Builders of industrial robots need a replaceable gear unit for a mid-size arm joint: an RV cycloidal joint reducer with the joint's main bearings built in. It carries the arm, turns it without noticeable lost motion and survives emergency stops. The motor and its input pinion stay on the robot when a reducer is changed.

The buyer is a components maker that forges, turns, hardens and grinds steel parts, and will build 30,000 a year. Its gear hobs cover first-choice modules only. Its assemblers can gauge and select parts, but don't scrape or lap them.

The unit works indoors, in any attitude, and must keep its grease off the arm. A service shop must be able to open it and close it again in the same alignment.

It fits these neighbours:
- Robot casting: 160 mm register, 190 mm flange seat, sixteen M8 bolts on a 175 mm circle, AS568-258 O-ring.
- Arm: 40 mm spigot, 3 mm long, 8 mm dowel 29 mm off the axis, six M14 bolts. Two stand opposed on an 84 mm circle; each has a neighbour 35° to either side on a 93 mm circle.
- Motor pinion: on the axis, 16 teeth, module 1.125, 20°, lying 3 to 12 mm below the output face.

| Target | Value |
|---|---|
| Ratio, housing fixed | 121 |
| Rated output | 412 N m at 15 rpm |
| Motor torque at rated output | 4.3 N m |
| Start and stop torque | 1,029 N m |
| Emergency stop torque | 2,058 N m |
| Tilting moment | 1,666 N m |
| Thrust | 5,194 N |
| Lost motion at output | 1 arcmin at most |
| Life at rated output | 6,000 h |
| Length | 85 mm at most |
| Mass | 11 kg at most |
| Clear way from the casting side up to the pinion | 22 mm at least |

## Design

**What governs the joint**

At 15 rpm the motor turns at 1,815 rpm. Its 4.3 N m must become 412 N m, so the unit needs an efficiency of 412 / (121 × 4.3) = 79%. One arcminute at a radius of 64 mm is only 0.019 mm. Lost motion and bearing life are therefore the hard targets.

**1. A cycloid stage behind a spur stage**

The brief asks for a cycloidal reducer, and the lost motion bears that out against a planetary last stage. With 0.05 mm of tooth backlash at 64 mm radius, it would lose 2.7 arcmin. Lobed discs rolling in a ring of pins share the load over many contacts and can be ground close. The same 0.05 mm in the spur stage is divided by 40 at the output.

Two discs run half a turn apart, so that their side forces oppose each other. Rollers carry every eccentric, because sliding bushes would eat into the 79%.

**2. Forty pins, 48 gear teeth, two cranks**

The ratio is 1 + pins × gear teeth / 16, so pins times teeth must be 1,920.

- 32 × 60 puts the cranks at 42.75 mm. A 36 mm crank bore then reaches 60.75 mm, past the lobe roots at 59.7 mm.
- 48 × 40 puts them at 31.5 mm. With the 22 mm way and the disc's orbit, 1.2 mm of wall remains.
- 40 × 48 puts them at 36 mm, and both walls survive.

Three cranks would share the load better, but the arm's bolts leave two free sectors of 110°. Three cranks 120° apart can't all stand in them, and the gears lie at that face. I use two.

**3. Lobes, pins and lost motion**

Forty 6 mm pins lie on a 128 mm circle. The eccentric throw is 1.3 mm, and each disc has 39 lobes and is 8.9 mm thick. Tip and root have 0.02 mm of clearance; the working flank runs much closer.

A loaded pin rests on its groove's far wall, so 0.001 mm of pin diameter changes the gap by 0.001 mm on both flanks. That moves the output by 2 × 0.001 / (1.3 × 39), or 0.14 arcmin. Pins sorted in 0.001 mm classes therefore set the play without bench rework. The grooved band is 127.6 mm in bore and wraps each pin past its middle. The mouths are 5.98 mm wide, so no pin can fall inward.

**4. Main bearings beside the pins**

A separate 15 mm output bearing beyond the 76 mm stack would make 91 mm, over the limit. I put two 116 × 146 × 15 mm angular contact bearings around the crank bearings instead, one on each side of the pins. Their outer rings also trap the pins, and their inner rings guide the discs.

Back to back at 40°, their load centres are 2 × (16.5 + 65.5 tan 40°) = 143 mm apart. The tilting moment puts 11.7 kN on each; face to face it would be 21.7 kN. One graded spacer sets the preload.

**5. Crank bearings and their limit**

Each crank runs in two 30202 tapered bearings. Each eccentric has fourteen 6 × 8 mm rollers running directly on it and in the disc. At about 3.0 kN and 600 rpm, a tapered bearing lasts (17.8 / 3.0)^(10/3) million turns, about 10,000 h. A roller set lasts about 7,600 h.

Taken together, all eight give an estimated 1,400 h before any life factor. Reaching 6,000 h needs ratings (6,000 / 1,400)^0.3 = 1.55 times as high, and I find no room for them in this frame. These bearings would last 6,000 h at 412 / 1.55 = 266 N m. Before release the buyer must therefore accept that rated output, or a larger frame and neighbours that take larger crank bearings. Neither change is in the model yet: it still has this frame and these crank bearings.

**6. One joint in the carrier**

The carrier has two posts forged on, which pass through windows in the discs to a closing plate. Separate posts would add a second loaded joint. The windows clear the posts by 2 mm, which leaves 0.7 mm after the orbit.

The joint passes half the output torque. At start and stop that is 515 N m / 38.7 mm = 13.3 kN, plus 11.7 kN of side load from tilting: 25 kN. Six M10 12.9 screws at 74 N m clamp with about 207 kN after settling. At a friction of 0.15 they hold 31 kN, or 30 kN with the thrust taken off. Tilting also makes the main bearings push the halves apart, by about 11.7 kN × tan 40° = 9.8 kN, which leaves 29 kN. M8 screws, with 63% of the stress area, would hold under 20 kN and slip.

At an emergency stop the joint needs about 38 kN. Two taper pins must take the remaining 9.5 kN, at 155 MPa of shear if they share it evenly and an estimated 200 MPa if not. Normalised C45 yields in shear at about 200 MPa, so a stronger condition must be specified before release; the model names none yet. Both pins stand nearer one crank, so the plate goes back only one way round.

**7. Spur gears and splines**

The gears sit in pockets in the output face, 4 to 11 mm deep, where the pinion is. At an emergency stop each crank sees up to 32 N m, or 1.2 kN at the teeth. A 10-tooth spline joins gear and crank, between two retaining rings. Each crank is gauged after hardening and paired with a gear.

**8. Housing and seals**

An aluminium housing would save mass, but warming by 40 K would open the pin circle by about 0.03 mm in radius against the steel discs. The 11 kg limit allows ductile iron.

Sixteen M8 bolts at 37 N m clamp with 23 kN each and hold 16 × 23 × 0.15 × 0.0875 = 4.8 kN m by friction, over twice the emergency torque. A 135 × 155 × 10 mm lip seal closes the output side, and the lower spigot has the O-ring's groove. Pockets and centre bore stay open until the robot's castings close them, so grease goes in on the robot. The model has no seal between output face and arm yet, and outside the gear pockets only a 1.5 mm wide land is left for one. A sealant must be specified, and the buyer asked whether the arm covers that land. The unit has no cables or hoses.

**Making the pieces**

- Housing: sand cast and turned. Bearing seats, band and grooves are ground in one holding, so that pins and bearings share an axis.
- Carrier and closing plate: 42CrMo4, drop forged, machined and tempered, then pinned and ground as a pair.
- Discs: 100Cr6, forged, turned, milled with stock and hardened. Crank bores and lobes are ground in one holding, which calls for a profile grinder.
- Cranks: 16MnCr5, a collar upset on wire, turned, hobbed, carburised, and ground between centres.
- Gears: 16MnCr5, turned from bar. No hob in the house has module 1.125, so the teeth are broached.
- Pins: 100Cr6 wire, cropped, hardened, ground centreless and sorted.
- Washers, shims and spacer: stamped from hard strip and ground, the last two in grades.
- Bought: bearings, roller sets, retaining rings, screws, taper pins and seal.

**Assembly and service**

1. Fit bore rings, shims and cups to the carrier, posts up, then the first main inner ring.
2. Press the first outer ring into the housing and lower the housing over the carrier.
3. Fit rollers, washers and cones to the cranks on the bench. No pressing force then passes through rollers.
4. Lower both cranks with the first disc, then add the second disc half a turn round.
5. Slide in the pins and press the second outer ring against the band.
6. Lay on the closing plate with its spacer and inner ring. Its cup seats are still empty, so it goes on without force.
7. Drive the taper pins and tighten the screws.
8. Push in the lower cups, choose their shims and snap in the rings.
9. Press in the seal, then fit the gears with their timing holes parallel.

To open the unit, take out the screws and draw the taper pins by their M4 threads. Notches in both halves admit a puller behind the main inner rings.

**Check against the brief**

| Target | Verdict |
|---|---|
| Ratio 121 | Met: 1 + 40 × 48 / 16 |
| 412 N m from 4.3 N m | To be tested; needs 79% efficiency |
| 1,029 N m | Carrier joint holds 1.15 times the combined load; disc webs estimated at 240 MPa, window corners at 370 MPa in compression; to be tested |
| 2,058 N m | To be tested; the taper pins must help, and need stronger steel than normalised C45 |
| Tilting moment, thrust | To be tested; bearing maker to confirm 11.7 kN per bearing with the thrust |
| 1 arcmin | To be tested. Mesh and rollers 0.67 (estimate), spur stage 0.16, spline 0.07: 0.90. A spline with 0.009 mm of play makes it 0.96 |
| 6,000 h | Missed: about 1,400 h basic system life; open until the buyer chooses 266 N m or a larger frame |
| 85 mm | Met: 76 mm |
| 11 kg | Met: 9.3 kg specified; the pieces add up to about 9.9 kg |
| 22 mm way | Met: 25.4 mm inside the orbiting discs; the 20.25 mm pinion passes, so it and the motor can stay on the robot |
| Casting, arm and pinion interfaces | Met: 160 mm h7 register, 190 mm flange, sixteen 9 mm holes on 175 mm, O-ring groove 2.75 mm deep; 40 mm H7 register 4 mm deep, 8 mm dowel hole at 29 mm, six M14 on 84 and 93 mm; gears 36 mm off the axis, within the pinion's 3 to 12 mm |
| Grease tightness in any attitude | Open: the arm joint needs its sealant; then to be tested on the robot, each way up |
| 30,000 a year | Not shown: cycle times must be worked out, first for grinding 60,000 discs |
| Reopening in alignment | Met: taper pins, one way round |

Trade-offs that I accept: the housing wall is only 2.5 mm thick around the seal, and the carrier's only 2 mm between gear pockets and seal track. Carrier and plate can't be exchanged singly. How far hardening moves the spline must be gauged on the first lot.

design.py (build123d, millimetres) builds the pieces and their assembly, and ends with product, the parts list, where each made piece names the folder of its shop programs. Its other words: bodies: what moves as one, the first standing still; joins: how the copies of a body hold; joints: a tree, each at 0 in the pose drawn; flexible: thin and springy; loops: pins that close a linkage; couples: gears, screws, belts and cables; order: each copy with the way it comes from, and how far; show: about six seconds of the product at work; stands: false if it is held, hung or bolted down; mounted: what a wall, door or bench holds; part_of: the larger machine; carries: the load of its use; yearly: how many are made in a year; spec: the ratings, loads, sizes and flows of such a product; tolerances: datums, sizes and fits that matter, by piece.

FILE: design.py
"""RV cycloidal joint reducer, 190 mm frame, ratio 121, as sold without motor and input pinion.

Housing, carrier, closing plate and cranks have their origin in the plane between the two discs.
"""
from math import acos, cos, degrees, pi, radians, sin, tan

from build123d import *


LENGTH = 76
LEAD = 0.5  # lead-in of bores, seats and shaft ends
BREAK = 0.3
DRILL_POINT = 140

# Backlash at the output is 1 arcmin at most.
# Housing, discs and cranks are measured, and matched with pins and rollers that are sorted in classes of 0.001.

# Cycloid stage: 40 crank turns to one of the output
PINS, PIN_CIRCLE, PIN_L = 40, 128, 17.9
PIN_D = 6  # the middle class of 5.995 to 6.005, all wider than the grooves' mouths
PIN_PLAY = 0.003  # a pin of the housing's class slides in and turns on its grease
GROOVE_D = PIN_D + PIN_PLAY
LOBES = PINS - 1
THROW = 1.3
CIRCLE_RELIEF, FLANK_FULLNESS = 0.046, 0.026  # together they free tip and root and keep the working flank close
ROOT_SHARE = 0.08  # the part of a flank that is an arc clear of the pin
DISC_T, DISC_BORE, CENTRE_D = 8.9, 36, 28
BAND_W, BAND_D = 18, 127.6  # the grooved band wraps each pin a little past its middle
BAND_Z = BAND_W / 2
DISC_Z = (BAND_Z - DISC_T) / 2
CRANKS, CRANK_R = 2, 36

# Bearings and seal; main bearings and roller sets have the special sizes that their makers supply for reducers
MAIN_ID, MAIN_OD, MAIN_W, BALL_D, BALLS = 116, 146, 15, 8.5, 40
TAPER_ID, TAPER_OD, TAPER_W, TAPER_ROLLERS = 15, 35, 11.75, 14  # 30202: 17.8 kN, 10,000 hours at the rated torque
CUP_W, CONE_W, CUP_ANGLE, CONE_ANGLE, TAPER_APEX = 10, 11, 13, 8.7, 71
ROLLERS, ROLLER_D, ROLLER_L = 14, 6, 8  # 23.4 kN, 7,600 hours at the rated torque
ROLLER_PLAY = 0.003  # radial clearance of a roller set
FILM = 0.01  # balls and rollers are drawn this far off their races
MAIN_PRESS, CONE_PRESS, SEAL_PRESS = 0.04, 0.016, 0.35
SEAL_OD, SEAL_SUNK = 155, 0.5
SEAL_W = 10
MAIN_Z = BAND_Z + MAIN_W
MAIN_SEAT_D, MAIN_BORE_D = MAIN_ID + MAIN_PRESS, MAIN_OD - MAIN_PRESS
CUP_SEAT_D = TAPER_OD  # K5, size for size: the load stands still on a cup, and the cup must follow its shim
CUP_SEAT_LIMITS = [-0.009, 0.002]  # K5
CUP_SEAT_ZONE = 0.012  # position of the cup seats to the main bearing's seat
BALL_R = (MAIN_ID + MAIN_OD) / 4

# Flat rings: bore, outside, thickness
WASHER = (15.2, 32, 1.25)
SHIM = (27, 34.8, 1)  # graded; one behind each cup centres the crank and preloads its bearings
SPACER = (116.3, 130, 1.8)  # graded to preload the main bearings
CONE_Z = BAND_Z + WASHER[2]
CUP_Z = CONE_Z + TAPER_W
BORE_RING_Z = CUP_Z + SHIM[2]

# Retaining rings and their grooves: DIN 471 15 x 1 and DIN 472 35 x 1.5
GEAR_RING_T, GEAR_GROOVE_D, GEAR_GROOVE_W = 1, 14.3, 1.1
BORE_RING_T, BORE_GROOVE_D, BORE_GROOVE_W = 1.5, 37, 1.6
BORE_GROOVE_Z = BORE_RING_Z + BORE_RING_T - BORE_GROOVE_W  # the preload seats the ring on the groove's far wall

# Housing
MID = 31.5  # height of the plane between the discs
FACE_Z = LENGTH - MID
FLANGE_D, FLANGE_T = 190, 24
CARRIER_PROUD = 6.5
SPIGOT_D, SPIGOT_H = 160, 31  # h7 register of the robot's casting
SPIGOT_BLEND = 0.8
RIM_Z = FACE_Z - CARRIER_PROUD
FLANGE_TOP = RIM_Z - SPIGOT_H
FLANGE_UNDER = FLANGE_TOP - FLANGE_T
SEAL_Z = RIM_Z - SEAL_SUNK - SEAL_W
BOLTS, BOLT_HOLE, BOLT_CIRCLE = 16, 9, 175  # ISO 273 holes for M8
PILOT_HOLE = 8.5  # midway between bolts
PILOT_ANGLES = [(k + 0.5) * 360 / BOLTS for k in (0, 5, 8, 13)]
ORING_D, ORING_W, ORING_Z = 154.5, 4.7, FLANGE_UNDER - 10  # groove for the robot's AS568-258 O-ring
MOUTH_D = 148  # lets the lower main bearing in
SLOPE_L = 1.4  # length of the 20 degree lead-ins that rubber passes

# Carrier
CARRIER_D = 135  # h7 register and seal track
POST_Z = 9.5  # the posts reach this far to each side of the middle
POST_IN, POST_OUT, POST_SPAN, POST_CORNER = 24, 51, 90, 6
WINDOW_GAP = THROW + 0.7
RELIEF_W, RELIEF_DEPTH = 1.2, 0.4  # run-out of the grinding wheel, narrower than the spacer
NOTCH_D, NOTCH_R, NOTCH_DEPTH = 16, 59.5, 3  # in both halves, for a puller's claws behind the main inner rings
REGISTER_D, REGISTER_DEPTH, REGISTER_EDGE = 40, 4, 0.8  # H7 register of the driven arm
THROAT_D = 36
POCKET_D, CUSP_R = 59, 3
POCKET_DEPTH = 14
OUT_M, OUT_PITCH, OUT_SINK = 14, 2, 16
OUT_THREAD_L, OUT_DRILL_L = 21, 25
OUT_MIDDLE_R, OUT_SIDE_R, OUT_SPREAD = 42, 46.5, 35
OUT_DOWEL_D, OUT_DOWEL_AT = 8, (0, 29)  # H7 for an ISO 8734 dowel
OUT_DOWEL_L = 10
REAM_STOCK, REAM_RUN = 0.2, 2  # a reamed blind hole is drilled this much smaller and deeper

# Closing plate and its fastening; it is ground as a pair with its carrier, and stays with it
PLATE_Z, PLATE_D = 1 - MID, 131
PLATE_SHOULDER = -MAIN_Z - SPACER[2]
RECESS_D, RECESS_DEPTH = 108, 3
SCREW_M, SCREW_PITCH, SCREW_L, SCREW_HEAD_D, SCREW_KEY = 10, 1.5, 25, 16, 8  # ISO 4762 12.9, 74 N m, thread locker
SCREW_HOLE, SCREW_CBORE, SCREW_Z = 11, 17.5, -19.5
SCREW_CORE, SCREW_THREAD_L, SCREW_DRILL_L = 8.5, 18, 23
SCREW_MIDDLE_R, SCREW_SIDE_R, SCREW_SPREAD = 34, 41, 30
DOWEL_D, DOWEL_L, DOWEL_TAPER = 6, 24, 1 / 50  # ISO 8736 taper pin
DOWEL_R, DOWEL_ANGLE = 45, 77.5  # both nearer one crank, so that the plate fits only the way round that it was ground
PULL_M, PULL_L = 4, 6  # the thread in the large end takes the puller
DOWEL_DRIVE = 0.3  # driven this far past hand tight; drawn back as far, it is free
DOWEL_TIP_Z = DOWEL_L / 2 - POST_Z
DOWEL_END_Z = DOWEL_TIP_Z + 1  # the taper runs on past the pin

# Spur stage: the motor's 16-tooth pinion gives 1 + 40 x 48 / 16 = 121
PRESSURE_ANGLE = 20
GEAR_MODULE, GEAR_TEETH = 1.125, 48
GEAR_BACKLASH = 0.05
GEAR_D = GEAR_MODULE * (GEAR_TEETH + 2)
GEAR_T = 7
GEAR_SUNK = 4
GEAR_Z = FACE_Z - GEAR_SUNK - GEAR_T
TIMING_HOLE, TIMING_R = 5.5, 18
DISH_D, DISH_FLOOR_D, DISH_DEPTH = 28, 25, 0.3  # seats of the retaining rings
HUB_UNDER, HUB_TOP = GEAR_Z + DISH_DEPTH, GEAR_Z + GEAR_T - DISH_DEPTH

# Crankshaft
ECCENTRIC_D = DISC_BORE - 2 * ROLLER_D - ROLLER_PLAY
JOURNAL_D, JOURNAL_Z = TAPER_ID + CONE_PRESS, 22  # n5
UNDERCUT_R, UNDERCUT_DEPTH = 0.5, 0.2  # rounded run-out of the grinding wheel
WAIST_D = ECCENTRIC_D - 2 * (THROW + UNDERCUT_DEPTH)  # the run-out between the eccentrics
CRANK_SUNK = 0.5
CRANK_TOP = FACE_Z - CRANK_SUNK
SPLINE_MODULE, SPLINE_TEETH, SPLINE_SHIFT, SPLINE_D = 1.25, 10, 1.05, 14.9  # involute spline 15 x 10 x 1.25
SPLINE_ROOT_D = SPLINE_MODULE * (SPLINE_TEETH + 2 * SPLINE_SHIFT - 2.5)
SPLINE_Z = GEAR_Z - GEAR_GROOVE_W - 1
SPLINE_PLAY = 0.005  # as hobbed; once hardened, each spline is gauged and paired with a gear for a push fit
NECK_D, NECK_R = SPLINE_ROOT_D - 0.2, 1  # room for the hob to run out
HUB_MINOR_D, HUB_MAJOR_D = 12.5, 15.2
HUB_MOUTH_D, HUB_LEAD = 15.5, 0.6  # lead-in over the spline's whole depth
CENTRE_MOUTH, CENTRE_PILOT, CENTRE_DEPTH, CENTRE_ANGLE = 5, 2.5, 5, 60  # the crank is ground between centres

CRANK_ANGLE = -50  # where the upper eccentrics point
HOUSING_ANGLE = CRANK_ANGLE / PINS
GEAR_ANGLE = CRANK_ANGLE + 3.5 * 360 / SPLINE_TEETH
RING_ANGLES = (88, 80)


def polar(r, angle):
    return (r * cos(radians(angle)), r * sin(radians(angle)))


def over_posts(middle_r, side_r, spread):
    """Two opposed groups of three places."""
    return [polar(side_r if k else middle_r, post + k * spread) for post in POST_ANGLES for k in (-1, 0, 1)]


POST_ANGLES = (90, 270)
CRANK_AT = [(CRANK_R, 0), (-CRANK_R, 0)]
OUT_AT = over_posts(OUT_MIDDLE_R, OUT_SIDE_R, OUT_SPREAD)
SCREW_AT = over_posts(SCREW_MIDDLE_R, SCREW_SIDE_R, SCREW_SPREAD)
DOWEL_AT = [polar(DOWEL_R, side * DOWEL_ANGLE) for side in (1, -1)]
NOTCH_AT = [polar(NOTCH_R + NOTCH_D / 2, post) for post in POST_ANGLES]
BOLT_AT = [polar(BOLT_CIRCLE / 2, k * 360 / BOLTS) for k in range(BOLTS)]
PILOT_AT = [polar(BOLT_CIRCLE / 2, angle) for angle in PILOT_ANGLES]
PIN_AT = [polar(PIN_CIRCLE / 2, k * 360 / PINS) for k in range(PINS)]
ON_BASE = (Align.CENTER, Align.CENTER, Align.MIN)
HANGING = (Align.CENTER, Align.CENTER, Align.MAX)


def point_length(d):
    return d / 2 / tan(radians(DRILL_POINT / 2))


def half_section(*corners):
    """A closed outline of (radius, height) corners, to be revolved about Z."""
    with BuildSketch(Plane.XZ) as section:
        with BuildLine():
            Polyline(*corners, close=True)
        make_face()
    return section.sketch


def blind_hole(d, depth, drill_d, drill_depth, mouth_d):
    """The room of a countersunk hole, tapped or reamed to depth, with the drill's end below it."""
    with BuildPart() as hole:
        revolve(half_section((0, 0), (mouth_d / 2, 0), (d / 2, (d - mouth_d) / 2), (d / 2, -depth), (drill_d / 2, -depth),
                             (drill_d / 2, -drill_depth), (0, -drill_depth - point_length(drill_d))), Axis.Z)
    return hole.part


def dowel_hole_r(z):
    """Radius of the one taper that runs through plate and post."""
    return (DOWEL_D + (DOWEL_TIP_Z - DOWEL_DRIVE - z) * DOWEL_TAPER) / 2


def dowel_hole(mouth_z):
    """The room of a taper pin, from its chamfered mouth up to the drill's end in the post."""
    mouth, drill, drill_z = dowel_hole_r(mouth_z + BREAK), (DOWEL_D - REAM_STOCK) / 2, DOWEL_END_Z + REAM_RUN
    with BuildPart() as hole:
        revolve(half_section((0, mouth_z), (mouth + BREAK, mouth_z), (mouth, mouth_z + BREAK), (dowel_hole_r(DOWEL_END_Z), DOWEL_END_Z),
                             (drill, DOWEL_END_Z), (drill, drill_z), (0, drill_z + point_length(2 * drill))), Axis.Z)
    return hole.part


def involute_outline(module, teeth, tip_d, root_d, shift=0.0, backlash=0.0, root_round=0.0, gap_on_x=False):
    """Involute teeth, with a tooth or a gap on +X."""
    pitch, alpha = 360 / teeth, radians(PRESSURE_ANGLE)
    base_r = module * teeth / 2 * cos(alpha)
    thickness = module * (pi / 2 + 2 * shift * tan(alpha)) - backlash

    def half_angle(r):
        roll = acos(base_r / r)
        return degrees(thickness / (module * teeth) + tan(alpha) - alpha - tan(roll) + roll)

    foot_r = root_d / 2 + root_round
    radii = [foot_r + (tip_d / 2 - foot_r) * k / 4 for k in range(5)]
    rising = [polar(r, -half_angle(r)) for r in radii]
    falling = [polar(r, half_angle(r)) for r in reversed(radii)]
    with BuildLine() as tooth:
        Spline(*rising)
        ThreePointArc(rising[-1], (tip_d / 2, 0), falling[0])
        Spline(*falling)
        ThreePointArc(falling[-1], polar(root_d / 2, pitch / 2), polar(foot_r, pitch - half_angle(foot_r)))
    with BuildSketch() as outline:
        with BuildLine():
            add([edge.rotate(Axis.Z, (k + gap_on_x / 2) * pitch) for k in range(teeth) for edge in tooth.edges()])
        make_face()
    return outline.sketch


def lobe_point(share):
    """Point and tangent of the disc's flank, from the root on +X (0) to the next root (1)."""
    t, ring_r = 360 * share / LOBES, PIN_CIRCLE / 2 - CIRCLE_RELIEF
    pin = Vector(polar(ring_r, t)) - Vector(polar(THROW, PINS * t))
    outward = (Vector(polar(ring_r, t)) - Vector(polar(THROW * PINS, PINS * t))).normalized()
    return pin - outward * (PIN_D / 2 - FLANK_FULLNESS), Vector(-outward.Y, outward.X)


def post_outlines(grown=0.0):
    """The two fan-shaped posts; grown, they are the discs' windows."""
    with BuildSketch() as posts:
        for post in POST_ANGLES:
            first, last = post - POST_SPAN / 2, post + POST_SPAN / 2
            with BuildLine():
                CenterArc((0, 0), POST_OUT, first, POST_SPAN)
                CenterArc((0, 0), POST_IN, first, POST_SPAN)
                for flank in (first, last):
                    Line(polar(POST_IN, flank), polar(POST_OUT, flank))
            make_face()
        fillet(posts.vertices(), POST_CORNER)
        if grown:
            offset(amount=grown)
    return posts.sketch


def pocket_outline(middle_d):
    """Both gear pockets, opening into the centre bore over rounded cusps."""
    with BuildSketch(Plane.XY.offset(FACE_Z)) as pockets:
        Circle(middle_d / 2)
        with Locations(*CRANK_AT):
            Circle(POCKET_D / 2)
        fillet([v for v in pockets.vertices() if abs(v.X) < middle_d / 2], CUSP_R)
    return pockets.sketch


def crank_bore(length):
    """The room of a cup's seat from Z = 0 up, with its lead-ins and the bore ring's groove."""
    r, groove_r, ring_at = CUP_SEAT_D / 2, BORE_GROOVE_D / 2, BORE_GROOVE_Z - POST_Z
    with BuildPart() as bore:
        revolve(half_section((0, 0), (r + LEAD, 0), (r, LEAD), (r, ring_at), (groove_r, ring_at), (groove_r, ring_at + BORE_GROOVE_W),
                             (r, ring_at + BORE_GROOVE_W), (r, length - LEAD), (r + LEAD, length), (0, length)), Axis.Z)
    return bore.part


def make_housing():
    """Bearing seats and pin grooves are ground in one holding."""
    spigot, flange, seat, seal, mouth, band = (d / 2 for d in (SPIGOT_D, FLANGE_D, MAIN_BORE_D, SEAL_OD, MOUTH_D, BAND_D))
    outside = [(spigot - LEAD, -MID), (spigot, SLOPE_L - MID),
               (spigot, ORING_Z), (ORING_D / 2, ORING_Z), (ORING_D / 2, ORING_Z + ORING_W), (spigot, ORING_Z + ORING_W),
               (spigot, FLANGE_UNDER), (flange - LEAD, FLANGE_UNDER), (flange, FLANGE_UNDER + LEAD),
               (flange, FLANGE_TOP - LEAD), (flange - LEAD, FLANGE_TOP), (spigot, FLANGE_TOP),
               (spigot, RIM_Z - LEAD), (spigot - LEAD, RIM_Z)]
    inside = [(seal + LEAD, RIM_Z), (seal, RIM_Z - SLOPE_L), (seal, SEAL_Z), (seat + LEAD, SEAL_Z), (seat, SEAL_Z - LEAD),
              (seat, BAND_Z), (band, BAND_Z), (band, -BAND_Z), (seat, -BAND_Z),
              (seat, -MAIN_Z), (mouth, seat - mouth - MAIN_Z), (mouth, LEAD - MID), (mouth + LEAD, -MID)]
    with BuildPart() as housing:
        revolve(half_section(*outside, *inside), Axis.Z)
        fillet(housing.edges().filter_by(GeomType.CIRCLE).sort_by_distance((spigot, 0, FLANGE_TOP))[0], SPIGOT_BLEND)
        with Locations(*PIN_AT):
            Cylinder(GROOVE_D / 2, BAND_W, mode=Mode.SUBTRACT)
        with Locations(*BOLT_AT), Locations(Pos(Z=FLANGE_TOP), Pos(Z=FLANGE_UNDER) * Rot(X=180)):
            CounterSinkHole(BOLT_HOLE / 2, BOLT_HOLE / 2 + LEAD, FLANGE_T, 90)
        with Locations(*PILOT_AT):
            Hole(PILOT_HOLE / 2)
    return housing.part


def make_carrier():
    rim, seat, register, throat, centre = (d / 2 for d in (CARRIER_D, MAIN_SEAT_D, REGISTER_D, THROAT_D, CENTRE_D))
    outside = [(seat - LEAD, POST_Z), (seat, POST_Z + LEAD), (seat, MAIN_Z - RELIEF_W), (seat - RELIEF_DEPTH, MAIN_Z - RELIEF_W),
               (seat - RELIEF_DEPTH, MAIN_Z), (rim - LEAD, MAIN_Z), (rim, MAIN_Z + LEAD), (rim, FACE_Z - SLOPE_L), (rim - LEAD, FACE_Z)]
    floor = FACE_Z - POCKET_DEPTH
    inside = [(register + REGISTER_EDGE, FACE_Z), (register, FACE_Z - REGISTER_EDGE), (register, FACE_Z - REGISTER_DEPTH),
              (throat, FACE_Z - REGISTER_DEPTH), (throat, floor), (centre + LEAD, floor), (centre, floor - LEAD), (centre, POST_Z)]
    cup_seat = crank_bore(floor - POST_Z)
    output_thread = blind_hole(OUT_M, OUT_THREAD_L, OUT_M - OUT_PITCH, OUT_DRILL_L, OUT_SINK)
    output_dowel = blind_hole(OUT_DOWEL_D, OUT_DOWEL_L, OUT_DOWEL_D - REAM_STOCK, OUT_DOWEL_L + REAM_RUN, OUT_DOWEL_D + BREAK)
    post_thread = blind_hole(SCREW_M, SCREW_THREAD_L, SCREW_CORE, SCREW_DRILL_L, SCREW_M + 2 * BREAK)
    post_dowel = dowel_hole(-POST_Z)
    with BuildPart() as carrier:
        revolve(half_section(*outside, *inside), Axis.Z)
        extrude(post_outlines(), POST_Z, both=True)
        extrude(pocket_outline(THROAT_D), -POCKET_DEPTH, mode=Mode.SUBTRACT)
        extrude(pocket_outline(REGISTER_D), -REGISTER_DEPTH, mode=Mode.SUBTRACT)
        with Locations(Pos(Z=POST_Z)), Locations(*CRANK_AT):
            add(cup_seat, mode=Mode.SUBTRACT)
        for places, hole in ((OUT_AT, output_thread), ([OUT_DOWEL_AT], output_dowel)):
            with Locations(*places), Locations(Pos(Z=FACE_Z)):
                add(hole, mode=Mode.SUBTRACT)
        with Locations(*SCREW_AT), Locations(Pos(Z=-POST_Z) * Rot(X=180)):
            add(post_thread, mode=Mode.SUBTRACT)
        with Locations(*DOWEL_AT):
            add(post_dowel, mode=Mode.SUBTRACT)
        with Locations(Pos(Z=MAIN_Z)), Locations(*NOTCH_AT):
            Cylinder(NOTCH_D / 2, NOTCH_DEPTH, align=ON_BASE, mode=Mode.SUBTRACT)
    return carrier.part


def make_closing_plate():
    rim, seat, recess, centre = (d / 2 for d in (PLATE_D, MAIN_SEAT_D, RECESS_D, CENTRE_D))
    floor = PLATE_Z + RECESS_DEPTH
    outside = [(seat - LEAD, -POST_Z), (seat, -POST_Z - LEAD), (seat, PLATE_SHOULDER + RELIEF_W),
               (seat - RELIEF_DEPTH, PLATE_SHOULDER + RELIEF_W), (seat - RELIEF_DEPTH, PLATE_SHOULDER),
               (rim - LEAD, PLATE_SHOULDER), (rim, PLATE_SHOULDER - LEAD), (rim, PLATE_Z + LEAD), (rim - LEAD, PLATE_Z)]
    inside = [(recess + RECESS_DEPTH, PLATE_Z), (recess, floor), (centre + LEAD, floor), (centre, floor + LEAD), (centre, -POST_Z)]
    cup_seat, plate_dowel = crank_bore(-POST_Z - floor), dowel_hole(floor)
    with BuildPart() as plate:
        revolve(half_section(*outside, *inside), Axis.Z)
        with Locations(*CRANK_AT), Locations(Pos(Z=-POST_Z) * Rot(X=180)):
            add(cup_seat, mode=Mode.SUBTRACT)
        with Locations(*SCREW_AT), Locations(Pos(Z=floor) * Rot(X=180)):
            CounterBoreHole(SCREW_HOLE / 2, SCREW_CBORE / 2, SCREW_Z - floor)
        with Locations(*DOWEL_AT):
            add(plate_dowel, mode=Mode.SUBTRACT)
        with Locations(*NOTCH_AT):
            Hole(NOTCH_D / 2)
    return plate.part


def make_cycloid_disc():
    """Crank bores and lobes are ground after hardening, in one holding."""
    points, tangents = zip(*(lobe_point(ROOT_SHARE + (1 - 2 * ROOT_SHARE) * k / 32) for k in range(33)))
    with BuildLine() as lobe:
        ThreePointArc(*(lobe_point(k * ROOT_SHARE)[0] for k in (-1, 0, 1)))
        Spline(*points, tangents=(tangents[0], tangents[-1]))
    with BuildPart() as disc:
        with BuildSketch():
            with BuildLine():
                add([edge.rotate(Axis.Z, k * 360 / LOBES) for k in range(LOBES) for edge in lobe.edges()])
            make_face()
            add(post_outlines(WINDOW_GAP), mode=Mode.SUBTRACT)
            Circle(CENTRE_D / 2, mode=Mode.SUBTRACT)
        extrude(amount=DISC_T)
        with Locations(*CRANK_AT), Locations(Pos(Z=DISC_T), Rot(X=180)):
            CounterSinkHole(DISC_BORE / 2, DISC_BORE / 2 + BREAK, DISC_T, 90)
    return disc.part


def make_crankshaft():
    journal, shank, groove = JOURNAL_D / 2, SPLINE_D / 2, GEAR_GROOVE_D / 2
    cone_depth = (CENTRE_MOUTH - CENTRE_PILOT) / 2 / tan(radians(CENTRE_ANGLE / 2))
    centre_hole = [(CENTRE_MOUTH / 2, 0), (CENTRE_PILOT / 2, cone_depth), (CENTRE_PILOT / 2, CENTRE_DEPTH),
                   (0, CENTRE_DEPTH + point_length(CENTRE_PILOT))]
    with BuildPart() as crank:
        revolve(half_section(*[(r, depth - JOURNAL_Z) for r, depth in reversed(centre_hole)],
                             (journal - LEAD, -JOURNAL_Z), (journal, LEAD - JOURNAL_Z), (journal, JOURNAL_Z - LEAD),
                             (journal - LEAD, JOURNAL_Z), (NECK_D / 2, JOURNAL_Z), (NECK_D / 2, SPLINE_Z), (shank, SPLINE_Z),
                             (shank, CRANK_TOP - BREAK), (shank - BREAK, CRANK_TOP),
                             *[(r, CRANK_TOP - depth) for r, depth in centre_hole]), Axis.Z)
        fillet(crank.edges().filter_by(GeomType.CIRCLE).filter_by(lambda e: abs(e.radius - NECK_D / 2) < BREAK), NECK_R)
        with Locations(Pos(Z=BAND_Z + UNDERCUT_R), Pos(Z=-BAND_Z - UNDERCUT_R)):
            Torus(journal + UNDERCUT_R - UNDERCUT_DEPTH, UNDERCUT_R, mode=Mode.SUBTRACT)
        for side in (1, -1):
            with BuildSketch(), Locations((side * THROW, 0)):
                Circle(ECCENTRIC_D / 2)
            extrude(amount=side * BAND_Z)
        rims = [e for e in crank.edges().filter_by(GeomType.CIRCLE) if e.radius > journal + THROW and abs(e.arc_center.Z) > LEAD]
        chamfer(rims, BREAK)
        with BuildSketch(Plane.XZ):
            with Locations((WAIST_D / 2, 0)):
                SlotOverall(ECCENTRIC_D / 2, 2 * UNDERCUT_R, align=(Align.MIN, Align.CENTER))
        revolve(axis=Axis.Z, mode=Mode.SUBTRACT)
        with BuildSketch(Plane.XY.offset(SPLINE_Z)):
            Circle(SPLINE_D)
            add(involute_outline(SPLINE_MODULE, SPLINE_TEETH, HUB_MAJOR_D, SPLINE_ROOT_D, SPLINE_SHIFT, SPLINE_PLAY), mode=Mode.SUBTRACT)
        extrude(amount=CRANK_TOP - SPLINE_Z, mode=Mode.SUBTRACT)
        for z in (HUB_UNDER - GEAR_GROOVE_W, HUB_TOP):
            revolve(half_section((groove, z), (SPLINE_D, z), (SPLINE_D, z + GEAR_GROOVE_W), (groove, z + GEAR_GROOVE_W)), Axis.Z, mode=Mode.SUBTRACT)
    return crank.part


def make_spur_gear():
    """A tooth gap, a tooth of the hub's spline and the timing holes lie on one line."""
    dish = [(0, 0), (DISH_D / 2, 0), (DISH_FLOOR_D / 2, DISH_DEPTH), (HUB_MOUTH_D / 2, DISH_DEPTH),
            (SPLINE_ROOT_D / 2, DISH_DEPTH + HUB_LEAD), (0, DISH_DEPTH + HUB_LEAD)]
    with BuildPart() as gear:
        extrude(gear_outline(), GEAR_T)
        extrude(hub_outline(), GEAR_T, mode=Mode.SUBTRACT)
        for face, inward in ((0, 1), (GEAR_T, -1)):
            revolve(half_section(*[(r, face + inward * depth) for r, depth in dish]), Axis.Z, mode=Mode.SUBTRACT)
        with PolarLocations(TIMING_R, 2):
            Hole(TIMING_HOLE / 2)
    return gear.part


def gear_outline():
    return involute_outline(GEAR_MODULE, GEAR_TEETH, GEAR_D, GEAR_D - 4.5 * GEAR_MODULE, backlash=GEAR_BACKLASH,
                            root_round=0.15 * GEAR_MODULE, gap_on_x=True)


def hub_outline():
    return involute_outline(SPLINE_MODULE, SPLINE_TEETH, HUB_MAJOR_D, HUB_MINOR_D, SPLINE_SHIFT, gap_on_x=True)


def make_ring_pin():
    with BuildPart() as pin:
        Cylinder(PIN_D / 2, PIN_L, align=ON_BASE)
        chamfer(pin.edges().filter_by(GeomType.CIRCLE), BREAK)
    return pin.part


def make_dowel():
    with BuildPart() as dowel:
        Cone((DOWEL_D + DOWEL_L * DOWEL_TAPER) / 2, DOWEL_D / 2, DOWEL_L, align=ON_BASE)
        chamfer(dowel.edges().filter_by(GeomType.CIRCLE), LEAD)
        Cylinder(PULL_M / 2, PULL_L, align=ON_BASE, mode=Mode.SUBTRACT)
    return dowel.part


def flat_ring(bore, outside, thickness):
    with BuildPart() as ring:
        with BuildSketch():
            Circle(outside / 2)
            Circle(bore / 2, mode=Mode.SUBTRACT)
        extrude(amount=thickness)
    return ring.part


def make_thrust_washer():
    return flat_ring(*WASHER)


def make_crank_shim():
    return flat_ring(*SHIM)


def make_preload_spacer():
    return flat_ring(*SPACER)


def main_ring(seat_r, near_r, far_r):
    """A ring of the angular contact bearing; Z = 0 is the side toward the pins."""
    with BuildPart() as ring:
        revolve(half_section((seat_r, 0), (near_r, 0), (near_r, MAIN_W / 2), (far_r, MAIN_W / 2), (far_r, MAIN_W), (seat_r, MAIN_W)), Axis.Z)
        chamfer([e for e in ring.edges().filter_by(GeomType.CIRCLE) if abs(e.radius - seat_r) < FILM], LEAD)
        with Locations(Pos(Z=MAIN_W / 2)):
            Torus(BALL_R, BALL_D / 2 + FILM, mode=Mode.SUBTRACT)
    return ring.part


def make_main_outer_ring():
    """Its low side lets the balls pass, so that each ring is pressed on its own seat."""
    return main_ring(MAIN_OD / 2, BALL_R, BALL_R + BALL_D / 2 + 0.1)


def make_main_inner_ring():
    return main_ring(MAIN_ID / 2, BALL_R - BALL_D / 2 + 0.1, BALL_R - LEAD)


def make_main_ball_cage():
    with BuildPart() as cage:
        revolve(half_section((BALL_R - 2.6, 2), (BALL_R - 1.6, 2), (BALL_R + 2.6, MAIN_W - 2), (BALL_R + 1.6, MAIN_W - 2)), Axis.Z)
        with Locations(Pos(Z=MAIN_W / 2)), PolarLocations(BALL_R, BALLS, 180 / BALLS):
            Sphere(BALL_D / 2)
    return cage.part


def on_taper(angle, z):
    """A point of the cone of that half angle; races and rollers share one apex."""
    return ((TAPER_APEX - z) * tan(radians(angle)), z)


def make_taper_cup():
    r, front = TAPER_OD / 2, TAPER_W - CUP_W
    with BuildPart() as cup:
        revolve(half_section(on_taper(CUP_ANGLE, front), (r - BREAK, front), (r, front + BREAK), (r, TAPER_W - BREAK), (r - BREAK, TAPER_W),
                             on_taper(CUP_ANGLE, TAPER_W)), Axis.Z)
    return cup.part


def make_taper_cone():
    r, rib_r, rib_z, lip_r, lip_z = TAPER_ID / 2, 13, 2, 10.3, 9.7
    with BuildPart() as cone:
        revolve(half_section((r, BREAK), (r + BREAK, 0), (rib_r, 0), (rib_r, rib_z), on_taper(CONE_ANGLE, rib_z), on_taper(CONE_ANGLE, lip_z),
                             (lip_r, lip_z + BREAK), (lip_r, CONE_W), (r + BREAK, CONE_W), (r, CONE_W - BREAK)), Axis.Z)
    return cone.part


def make_taper_roller_cage():
    lean, spread, length = (CUP_ANGLE + CONE_ANGLE) / 2, tan(radians(CUP_ANGLE - CONE_ANGLE) / 2), 7.5
    foot_r, foot_z = on_taper(lean, 2.6)
    large_r = foot_r / sin(radians(lean)) * spread - FILM
    with BuildPart() as cage:
        revolve(half_section(on_taper(lean + 0.3, 1.8), on_taper(lean + 0.8, 1.8), on_taper(lean + 0.8, CONE_W), on_taper(lean + 0.3, CONE_W)), Axis.Z)
        with PolarLocations(foot_r, TAPER_ROLLERS, 180 / TAPER_ROLLERS), Locations(Pos(Z=foot_z) * Rot(Y=-lean)):
            Cone(large_r, large_r - length * spread, length, align=ON_BASE)
    return cage.part


def make_eccentric_roller_cage():
    pitch_r = (ECCENTRIC_D + DISC_BORE) / 4
    with BuildPart() as cage:
        revolve(half_section((pitch_r - 1, 0), (pitch_r + 1, 0), (pitch_r + 1, DISC_T), (pitch_r - 1, DISC_T)), Axis.Z)
        with Locations(Pos(Z=DISC_T / 2)), PolarLocations(pitch_r, ROLLERS, 180 / ROLLERS):
            Cylinder(ROLLER_D / 2 - FILM, ROLLER_L)
    return cage.part


def make_gear_ring():
    """DIN 471 15 x 1, open toward +X."""
    r, back, lug, eye, gap = GEAR_GROOVE_D / 2, 2.2, 3.6, 1.7, 2
    with BuildPart() as ring:
        with BuildSketch() as outline:
            Circle(r + lug)
            Rectangle(r + lug, gap + 2 * lug, align=(Align.MIN, Align.CENTER), mode=Mode.INTERSECT)
            fillet(outline.vertices().filter_by(lambda v: v.X > r and abs(v.Y) > gap), 1)
            with Locations((-0.2, 0)):
                Circle(r + back - 0.2)
            Circle(r, mode=Mode.SUBTRACT)
            Rectangle(2 * r, gap, align=(Align.MIN, Align.CENTER), mode=Mode.SUBTRACT)
            with Locations(polar(r + lug / 2, 18), polar(r + lug / 2, -18)):
                Circle(eye / 2, mode=Mode.SUBTRACT)
        extrude(amount=GEAR_RING_T)
    return ring.part


def make_bore_ring():
    """DIN 472 35 x 1.5, open toward +X."""
    r, back, lug, eye, gap = BORE_GROOVE_D / 2, 3.4, 5.4, 2.5, 7
    eyes = [polar(r - lug / 2 - 0.5, angle) for angle in (27, -27)]
    with BuildPart() as ring:
        with BuildSketch():
            Circle(r)
            with Locations((0.6, 0)):
                Circle(r - back + 0.6, mode=Mode.SUBTRACT)
            with Locations(*eyes):
                Circle(lug / 2 - 0.5)
                Circle(eye / 2, mode=Mode.SUBTRACT)
            Rectangle(2 * r, gap, align=(Align.MIN, Align.CENTER), mode=Mode.SUBTRACT)
        extrude(amount=BORE_RING_T)
    return ring.part


def make_post_screw():
    with BuildPart() as screw:
        Cylinder(SCREW_HEAD_D / 2, SCREW_M, align=ON_BASE)
        Cylinder(SCREW_M / 2, SCREW_L, align=HANGING)
        ends = screw.edges().filter_by(GeomType.CIRCLE).sort_by(Axis.Z)
        chamfer([ends[0], ends[-1]], 0.6)
        with BuildSketch(Plane.XY.offset(SCREW_M)):
            RegularPolygon(SCREW_KEY / 2, 6, major_radius=False)
        extrude(amount=-0.55 * SCREW_M, mode=Mode.SUBTRACT)
    return screw.part


def make_lip_seal():
    """Rubber covered: the sprung lip faces the grease, the dust lip the outside."""
    shaft, outer = CARRIER_D / 2, (SEAL_OD + SEAL_PRESS) / 2
    lip = shaft - 0.2  # both lips press on the carrier
    with BuildPart() as seal:
        revolve(half_section((outer - LEAD, 0), (outer, SLOPE_L), (outer, SEAL_W - LEAD), (outer - LEAD, SEAL_W),
                             (shaft + 3, SEAL_W), (shaft + 2, SEAL_W - 1.5), (shaft + 0.6, SEAL_W - 0.5), (lip, SEAL_W - 1),
                             (shaft + 1.4, SEAL_W - 3), (lip, 2.5), (shaft + 1, 1), (shaft + 3, 1), (shaft + 3, SEAL_W - 3.5),
                             (shaft + 4, SEAL_W - 2.5), (outer - 2, SEAL_W - 2.5), (outer - 2, 0)), Axis.Z)
        with Locations(Pos(Z=3)):
            Torus(shaft + 3.3, 1)  # garter spring
    return seal.part


def level(z, angle=0.0, at=(0, 0), side=1):
    """A place z above the plane between the discs; side -1 is its mirror place below, upside down."""
    return Pos(*at, MID + side * z) * Rot(Z=angle) * Rot(X=0 if side > 0 else 180)


if __name__ == "__main__":
    disc, crank, gear, pin = make_cycloid_disc(), make_crankshaft(), make_spur_gear(), make_ring_pin()
    washer, shim, screw, dowel = make_thrust_washer(), make_crank_shim(), make_post_screw(), make_dowel()
    outer_ring, inner_ring, balls = make_main_outer_ring(), make_main_inner_ring(), make_main_ball_cage()
    cup, cone, taper_rollers = make_taper_cup(), make_taper_cone(), make_taper_roller_cage()
    rollers, gear_ring, bore_ring = make_eccentric_roller_cage(), make_gear_ring(), make_bore_ring()
    SIDES = (1, -1)
    ENDS = [(at, side) for side in SIDES for at in CRANK_AT]
    assembly = Compound(children=[
        level(0, HOUSING_ANGLE) * make_housing(),  # Housing-1
        *[level(-PIN_L / 2, HOUSING_ANGLE) * Pos(*at) * pin for at in PIN_AT],  # Ring pin
        level(SEAL_Z) * make_lip_seal(),  # Lip seal-1
        *[level(BAND_Z, side=side) * outer_ring for side in SIDES],  # Main bearing outer ring
        *[level(BAND_Z, side=side) * balls for side in SIDES],  # Main bearing ball cage
        *[level(BAND_Z, side=side) * inner_ring for side in SIDES],  # Main bearing inner ring
        level(0) * make_carrier(),  # Carrier-1
        level(0) * make_closing_plate(),  # Closing plate-1
        level(PLATE_SHOULDER) * make_preload_spacer(),  # Preload spacer-1
        *[level(-SCREW_Z, 0, at, -1) * screw for at in SCREW_AT],  # Post screw
        *[level(DOWEL_TIP_Z - DOWEL_L, 0, at) * dowel for at in DOWEL_AT],  # Dowel
        *[level(0, CRANK_ANGLE, at) * crank for at in CRANK_AT],  # Crankshaft
        *[level(DISC_Z, CRANK_ANGLE, at, side) * Pos(X=side * THROW) * rollers for at, side in ENDS],  # Eccentric roller cage
        *[level(BAND_Z, 0, at, side) * washer for at, side in ENDS],  # Thrust washer
        *[level(CONE_Z, 0, at, side) * cone for at, side in ENDS],  # Taper bearing cone
        *[level(CONE_Z, 0, at, side) * taper_rollers for at, side in ENDS],  # Taper bearing roller cage
        *[level(CONE_Z, 0, at, side) * cup for at, side in ENDS],  # Taper bearing cup
        *[level(CUP_Z, 0, at, side) * shim for at, side in ENDS],  # Crank shim
        *[level(BORE_RING_Z, 90, at, side) * bore_ring for at, side in ENDS],  # Bore ring
        level(DISC_Z, 0, polar(THROW, CRANK_ANGLE)) * disc,  # Cycloid disc-1
        level(-DISC_Z - DISC_T, 180, polar(-THROW, CRANK_ANGLE)) * disc,  # Cycloid disc-2
        *[level(GEAR_Z, GEAR_ANGLE, at) * gear for at in CRANK_AT],  # Spur gear
        *[level(z, angle, at) * gear_ring for z in (HUB_TOP, HUB_UNDER - GEAR_RING_T) for at, angle in zip(CRANK_AT, RING_ANGLES)],  # Gear ring
    ])


def copies(name, *numbers):
    return [f"{name}-{n}" for n in numbers]


def inner_ring_with_balls(n):
    return [f"Main bearing {part}-{n}" for part in ("inner ring", "ball cage")]


def cone_with_rollers(n):
    return [f"Taper bearing {part}-{n}" for part in ("cone", "roller cage")]


def crank_body(n):
    """Copies 1 and 2 of a crank's fittings are the upper ones, 3 and 4 the lower."""
    fittings = ("Eccentric roller cage", "Thrust washer", "Taper bearing cone", "Taper bearing roller cage", "Gear ring")
    return [f"Crankshaft-{n}", f"Spur gear-{n}", *[copy for name in fittings for copy in copies(name, n, n + 2)]]


def eccentric_centre(crank_at, side):
    x, y = polar(side * THROW, CRANK_ANGLE)
    return [crank_at[0] + x, crank_at[1] + y, MID + side * BAND_Z / 2]


def put(names, way):
    return {"put": names, "from": way, "travel": LENGTH}


def crank_group(n):
    """A crank gets both its cones on the bench, so that no pressing force passes through rollers."""
    fittings = [put(names, way) for k, way in ((n, UP), (n + 2, DOWN))
                for names in ([f"Eccentric roller cage-{k}"], [f"Thrust washer-{k}"], cone_with_rollers(k))]
    return {"group": f"crank {n}", "steps": [{"put": [f"Crankshaft-{n}"]}, *fittings]}


def cup_seat_limits(side):
    return {"features": [{"at": [*at, side * (CUP_Z - CUP_W / 2)], "size": CUP_SEAT_LIMITS, "position": CUP_SEAT_ZONE} for at in CRANK_AT]}


UP, DOWN = [0, 0, 1], [0, 0, -1]
RATED_NM, START_STOP_NM, THRUST_N = 412, 1029, 5194
CRANKS_NM = 12.9
MAIN_BEARING = {"bought": "angular contact ball bearing 116 x 146 x 15, 40 deg", "material": "bearing steel 100Cr6", "finish": "steel"}
TAPER_BEARING = {"bought": "tapered roller bearing 30202, 15 x 35 x 11.75", "material": "bearing steel 100Cr6", "finish": "steel"}

product = {
    "name": "RV cycloidal joint reducer, 190 mm frame, ratio 121",
    "yearly": 30000,
    "part_of": "industrial robot joint",
    "stands": False,
    "mounted": ["Housing-1"],
    "pieces": {
        "Housing": {"folder": "housing", "material": "ductile iron", "finish": "#202224 paint"},
        "Carrier": {"folder": "carrier", "material": "alloy steel 42CrMo4", "finish": "bright ground steel"},
        "Closing plate": {"folder": "closing_plate", "material": "alloy steel 42CrMo4", "finish": "steel"},
        "Cycloid disc": {"folder": "cycloid_disc", "material": "bearing steel 100Cr6", "finish": "steel"},
        "Crankshaft": {"folder": "crankshaft", "material": "case-hardening steel 16MnCr5", "finish": "steel"},
        "Spur gear": {"folder": "spur_gear", "material": "case-hardening steel 16MnCr5", "finish": "steel"},
        "Ring pin": {"folder": "ring_pin", "material": "bearing steel 100Cr6", "finish": "steel"},
        "Thrust washer": {"folder": "thrust_washer", "material": "spring steel", "finish": "steel"},
        "Crank shim": {"folder": "crank_shim", "material": "spring steel", "finish": "steel"},
        "Preload spacer": {"folder": "preload_spacer", "material": "spring steel", "finish": "steel"},
        "Main bearing outer ring": MAIN_BEARING,
        "Main bearing ball cage": MAIN_BEARING,
        "Main bearing inner ring": MAIN_BEARING,
        "Taper bearing cup": TAPER_BEARING,
        "Taper bearing roller cage": TAPER_BEARING,
        "Taper bearing cone": TAPER_BEARING,
        "Eccentric roller cage": {"bought": "needle roller bearing cage 24 x 36 x 8.9", "material": "bearing steel 100Cr6", "finish": "steel"},
        "Gear ring": {"bought": "circlip DIN 471 15 x 1", "material": "spring steel", "finish": "blackened steel", "flexible": True},
        "Bore ring": {"bought": "circlip DIN 472 35 x 1.5", "material": "spring steel", "finish": "blackened steel", "flexible": True},
        "Post screw": {"bought": "ISO4762 M10x25", "finish": "blackened steel"},
        "Dowel": {"bought": "taper pin with internal thread ISO 8736 A 6 x 24", "material": "steel C45", "finish": "steel"},
        "Lip seal": {"bought": "radial shaft seal TC 135 x 155 x 10", "material": "rubber NBR", "finish": "black rubber", "grams": 65},
    },
    "bodies": {  # each bearing's cage goes round with its inner ring
        "housing": ["Housing-1"],
        "carrier": ["Carrier-1", "Closing plate-1", "Preload spacer-1", *copies("Post screw", *range(1, 7)), *copies("Dowel", 1, 2),
                    *copies("Main bearing inner ring", 1, 2), *copies("Main bearing ball cage", 1, 2),
                    *copies("Taper bearing cup", 1, 2, 3, 4), *copies("Bore ring", 1, 2, 3, 4), *copies("Crank shim", 1, 2, 3, 4)],
        "right crank": crank_body(1),
        "left crank": crank_body(2),
        "upper disc": ["Cycloid disc-1"],
        "lower disc": ["Cycloid disc-2"],
    },
    "joins": [
        ["Lip seal-1", "Housing-1", "press"],
        *[[ring, "Housing-1", "press"] for ring in copies("Main bearing outer ring", 1, 2)],
        ["Main bearing inner ring-1", "Carrier-1", "press"],
        ["Main bearing inner ring-2", "Closing plate-1", "press"],
        *[[pin, half, "press"] for pin in copies("Dowel", 1, 2) for half in ("Carrier-1", "Closing plate-1")],
        *[[cone, f"Crankshaft-{n}", "press"] for n in (1, 2) for cone in copies("Taper bearing cone", n, n + 2)],
    ],
    "joints": [
        {"name": "output", "type": "hinge", "on": "housing", "moves": "carrier", "at": [0, 0, MID], "axis": UP},
        {"name": "right crank", "type": "hinge", "on": "carrier", "moves": "right crank", "at": [*CRANK_AT[0], MID], "axis": UP},
        {"name": "left crank", "type": "hinge", "on": "carrier", "moves": "left crank", "at": [*CRANK_AT[1], MID], "axis": UP},
        {"name": "upper disc", "type": "hinge", "on": "right crank", "moves": "upper disc", "at": eccentric_centre(CRANK_AT[0], 1), "axis": UP},
        {"name": "lower disc", "type": "hinge", "on": "right crank", "moves": "lower disc", "at": eccentric_centre(CRANK_AT[0], -1), "axis": UP},
    ],
    "loops": [
        {"between": ["upper disc", "left crank"], "at": eccentric_centre(CRANK_AT[1], 1), "axis": UP},
        {"between": ["lower disc", "left crank"], "at": eccentric_centre(CRANK_AT[1], -1), "axis": UP},
    ],
    "couples": [
        {"follows": "output", "drive": "right crank", "ratio": -1 / PINS, "between": ["Cycloid disc-2", "Ring pin-16"]},
        {"follows": "upper disc", "drive": "output", "ratio": PINS, "between": ["Cycloid disc-1", "Ring pin-36"]},
    ],
    "order": [
        {"put": ["Carrier-1"]},
        put(copies("Bore ring", 1, 2), UP),
        put(copies("Crank shim", 1, 2), DOWN),
        put(copies("Taper bearing cup", 1, 2), DOWN),
        put(inner_ring_with_balls(1), DOWN),
        {"group": "housing", "steps": [{"put": ["Housing-1"]}, put(["Main bearing outer ring-1"], UP)]},
        put(["@housing"], DOWN),
        {"group": "cranks", "steps": [{"put": ["Cycloid disc-1"]}, crank_group(1), put(["@crank 1"], DOWN),
                                      crank_group(2), put(["@crank 2"], DOWN)]},
        put(["@cranks"], DOWN),
        put(["Cycloid disc-2"], DOWN),
        put(copies("Ring pin", *range(1, PINS + 1)), DOWN),
        put(["Main bearing outer ring-2"], DOWN),
        # the spacer's grade is gauged from the posts' ends to the lower inner ring, laid loose in its outer ring
        {"group": "closing plate", "steps": [{"put": ["Closing plate-1"]}, put(["Preload spacer-1"], UP), put(inner_ring_with_balls(2), UP)]},
        put(["@closing plate"], DOWN),  # laid on without force: its cup seats are still empty
        put(copies("Dowel", 1, 2), DOWN),
        put(copies("Post screw", *range(1, 7)), DOWN),
        put(copies("Taper bearing cup", 3, 4), DOWN),  # pushed up to the rollers; their depth under the groove gives the shims' grades
        put(copies("Crank shim", 3, 4), DOWN),
        put(copies("Bore ring", 3, 4), DOWN),  # each snaps in while a sleeve on its shim holds the preload
        put(["Lip seal-1"], UP),
        put(copies("Gear ring", 3, 4), UP),
        put(copies("Spur gear", 1, 2), UP),
        put(copies("Gear ring", 1, 2), UP),
    ],
    "tolerances": {"Carrier": cup_seat_limits(1), "Closing plate": cup_seat_limits(-1)},
    "show": [{"move": {"right crank": 360}, "seconds": 2}, {"move": {"right crank": 7200}, "seconds": 6, "steady": True}],
    "carries": [{"on": ["Carrier-1"], "newtons": THRUST_N}],
    "spec": {"size": [FLANGE_D, FLANGE_D, LENGTH], "grams": 9300,
             "mates": [["Housing-1", f"PCD {BOLT_CIRCLE}"], ["Carrier-1", f"M{OUT_M}"]],
             "loads": [{"joint": "output", "newton_metres": START_STOP_NM}],
             "work": [{"drive": "right crank", "by": "motor", "out": "output", "travel": 360 / PINS,
                       "newtons": 1000 * RATED_NM, "rated": 1000 * CRANKS_NM}]},
}
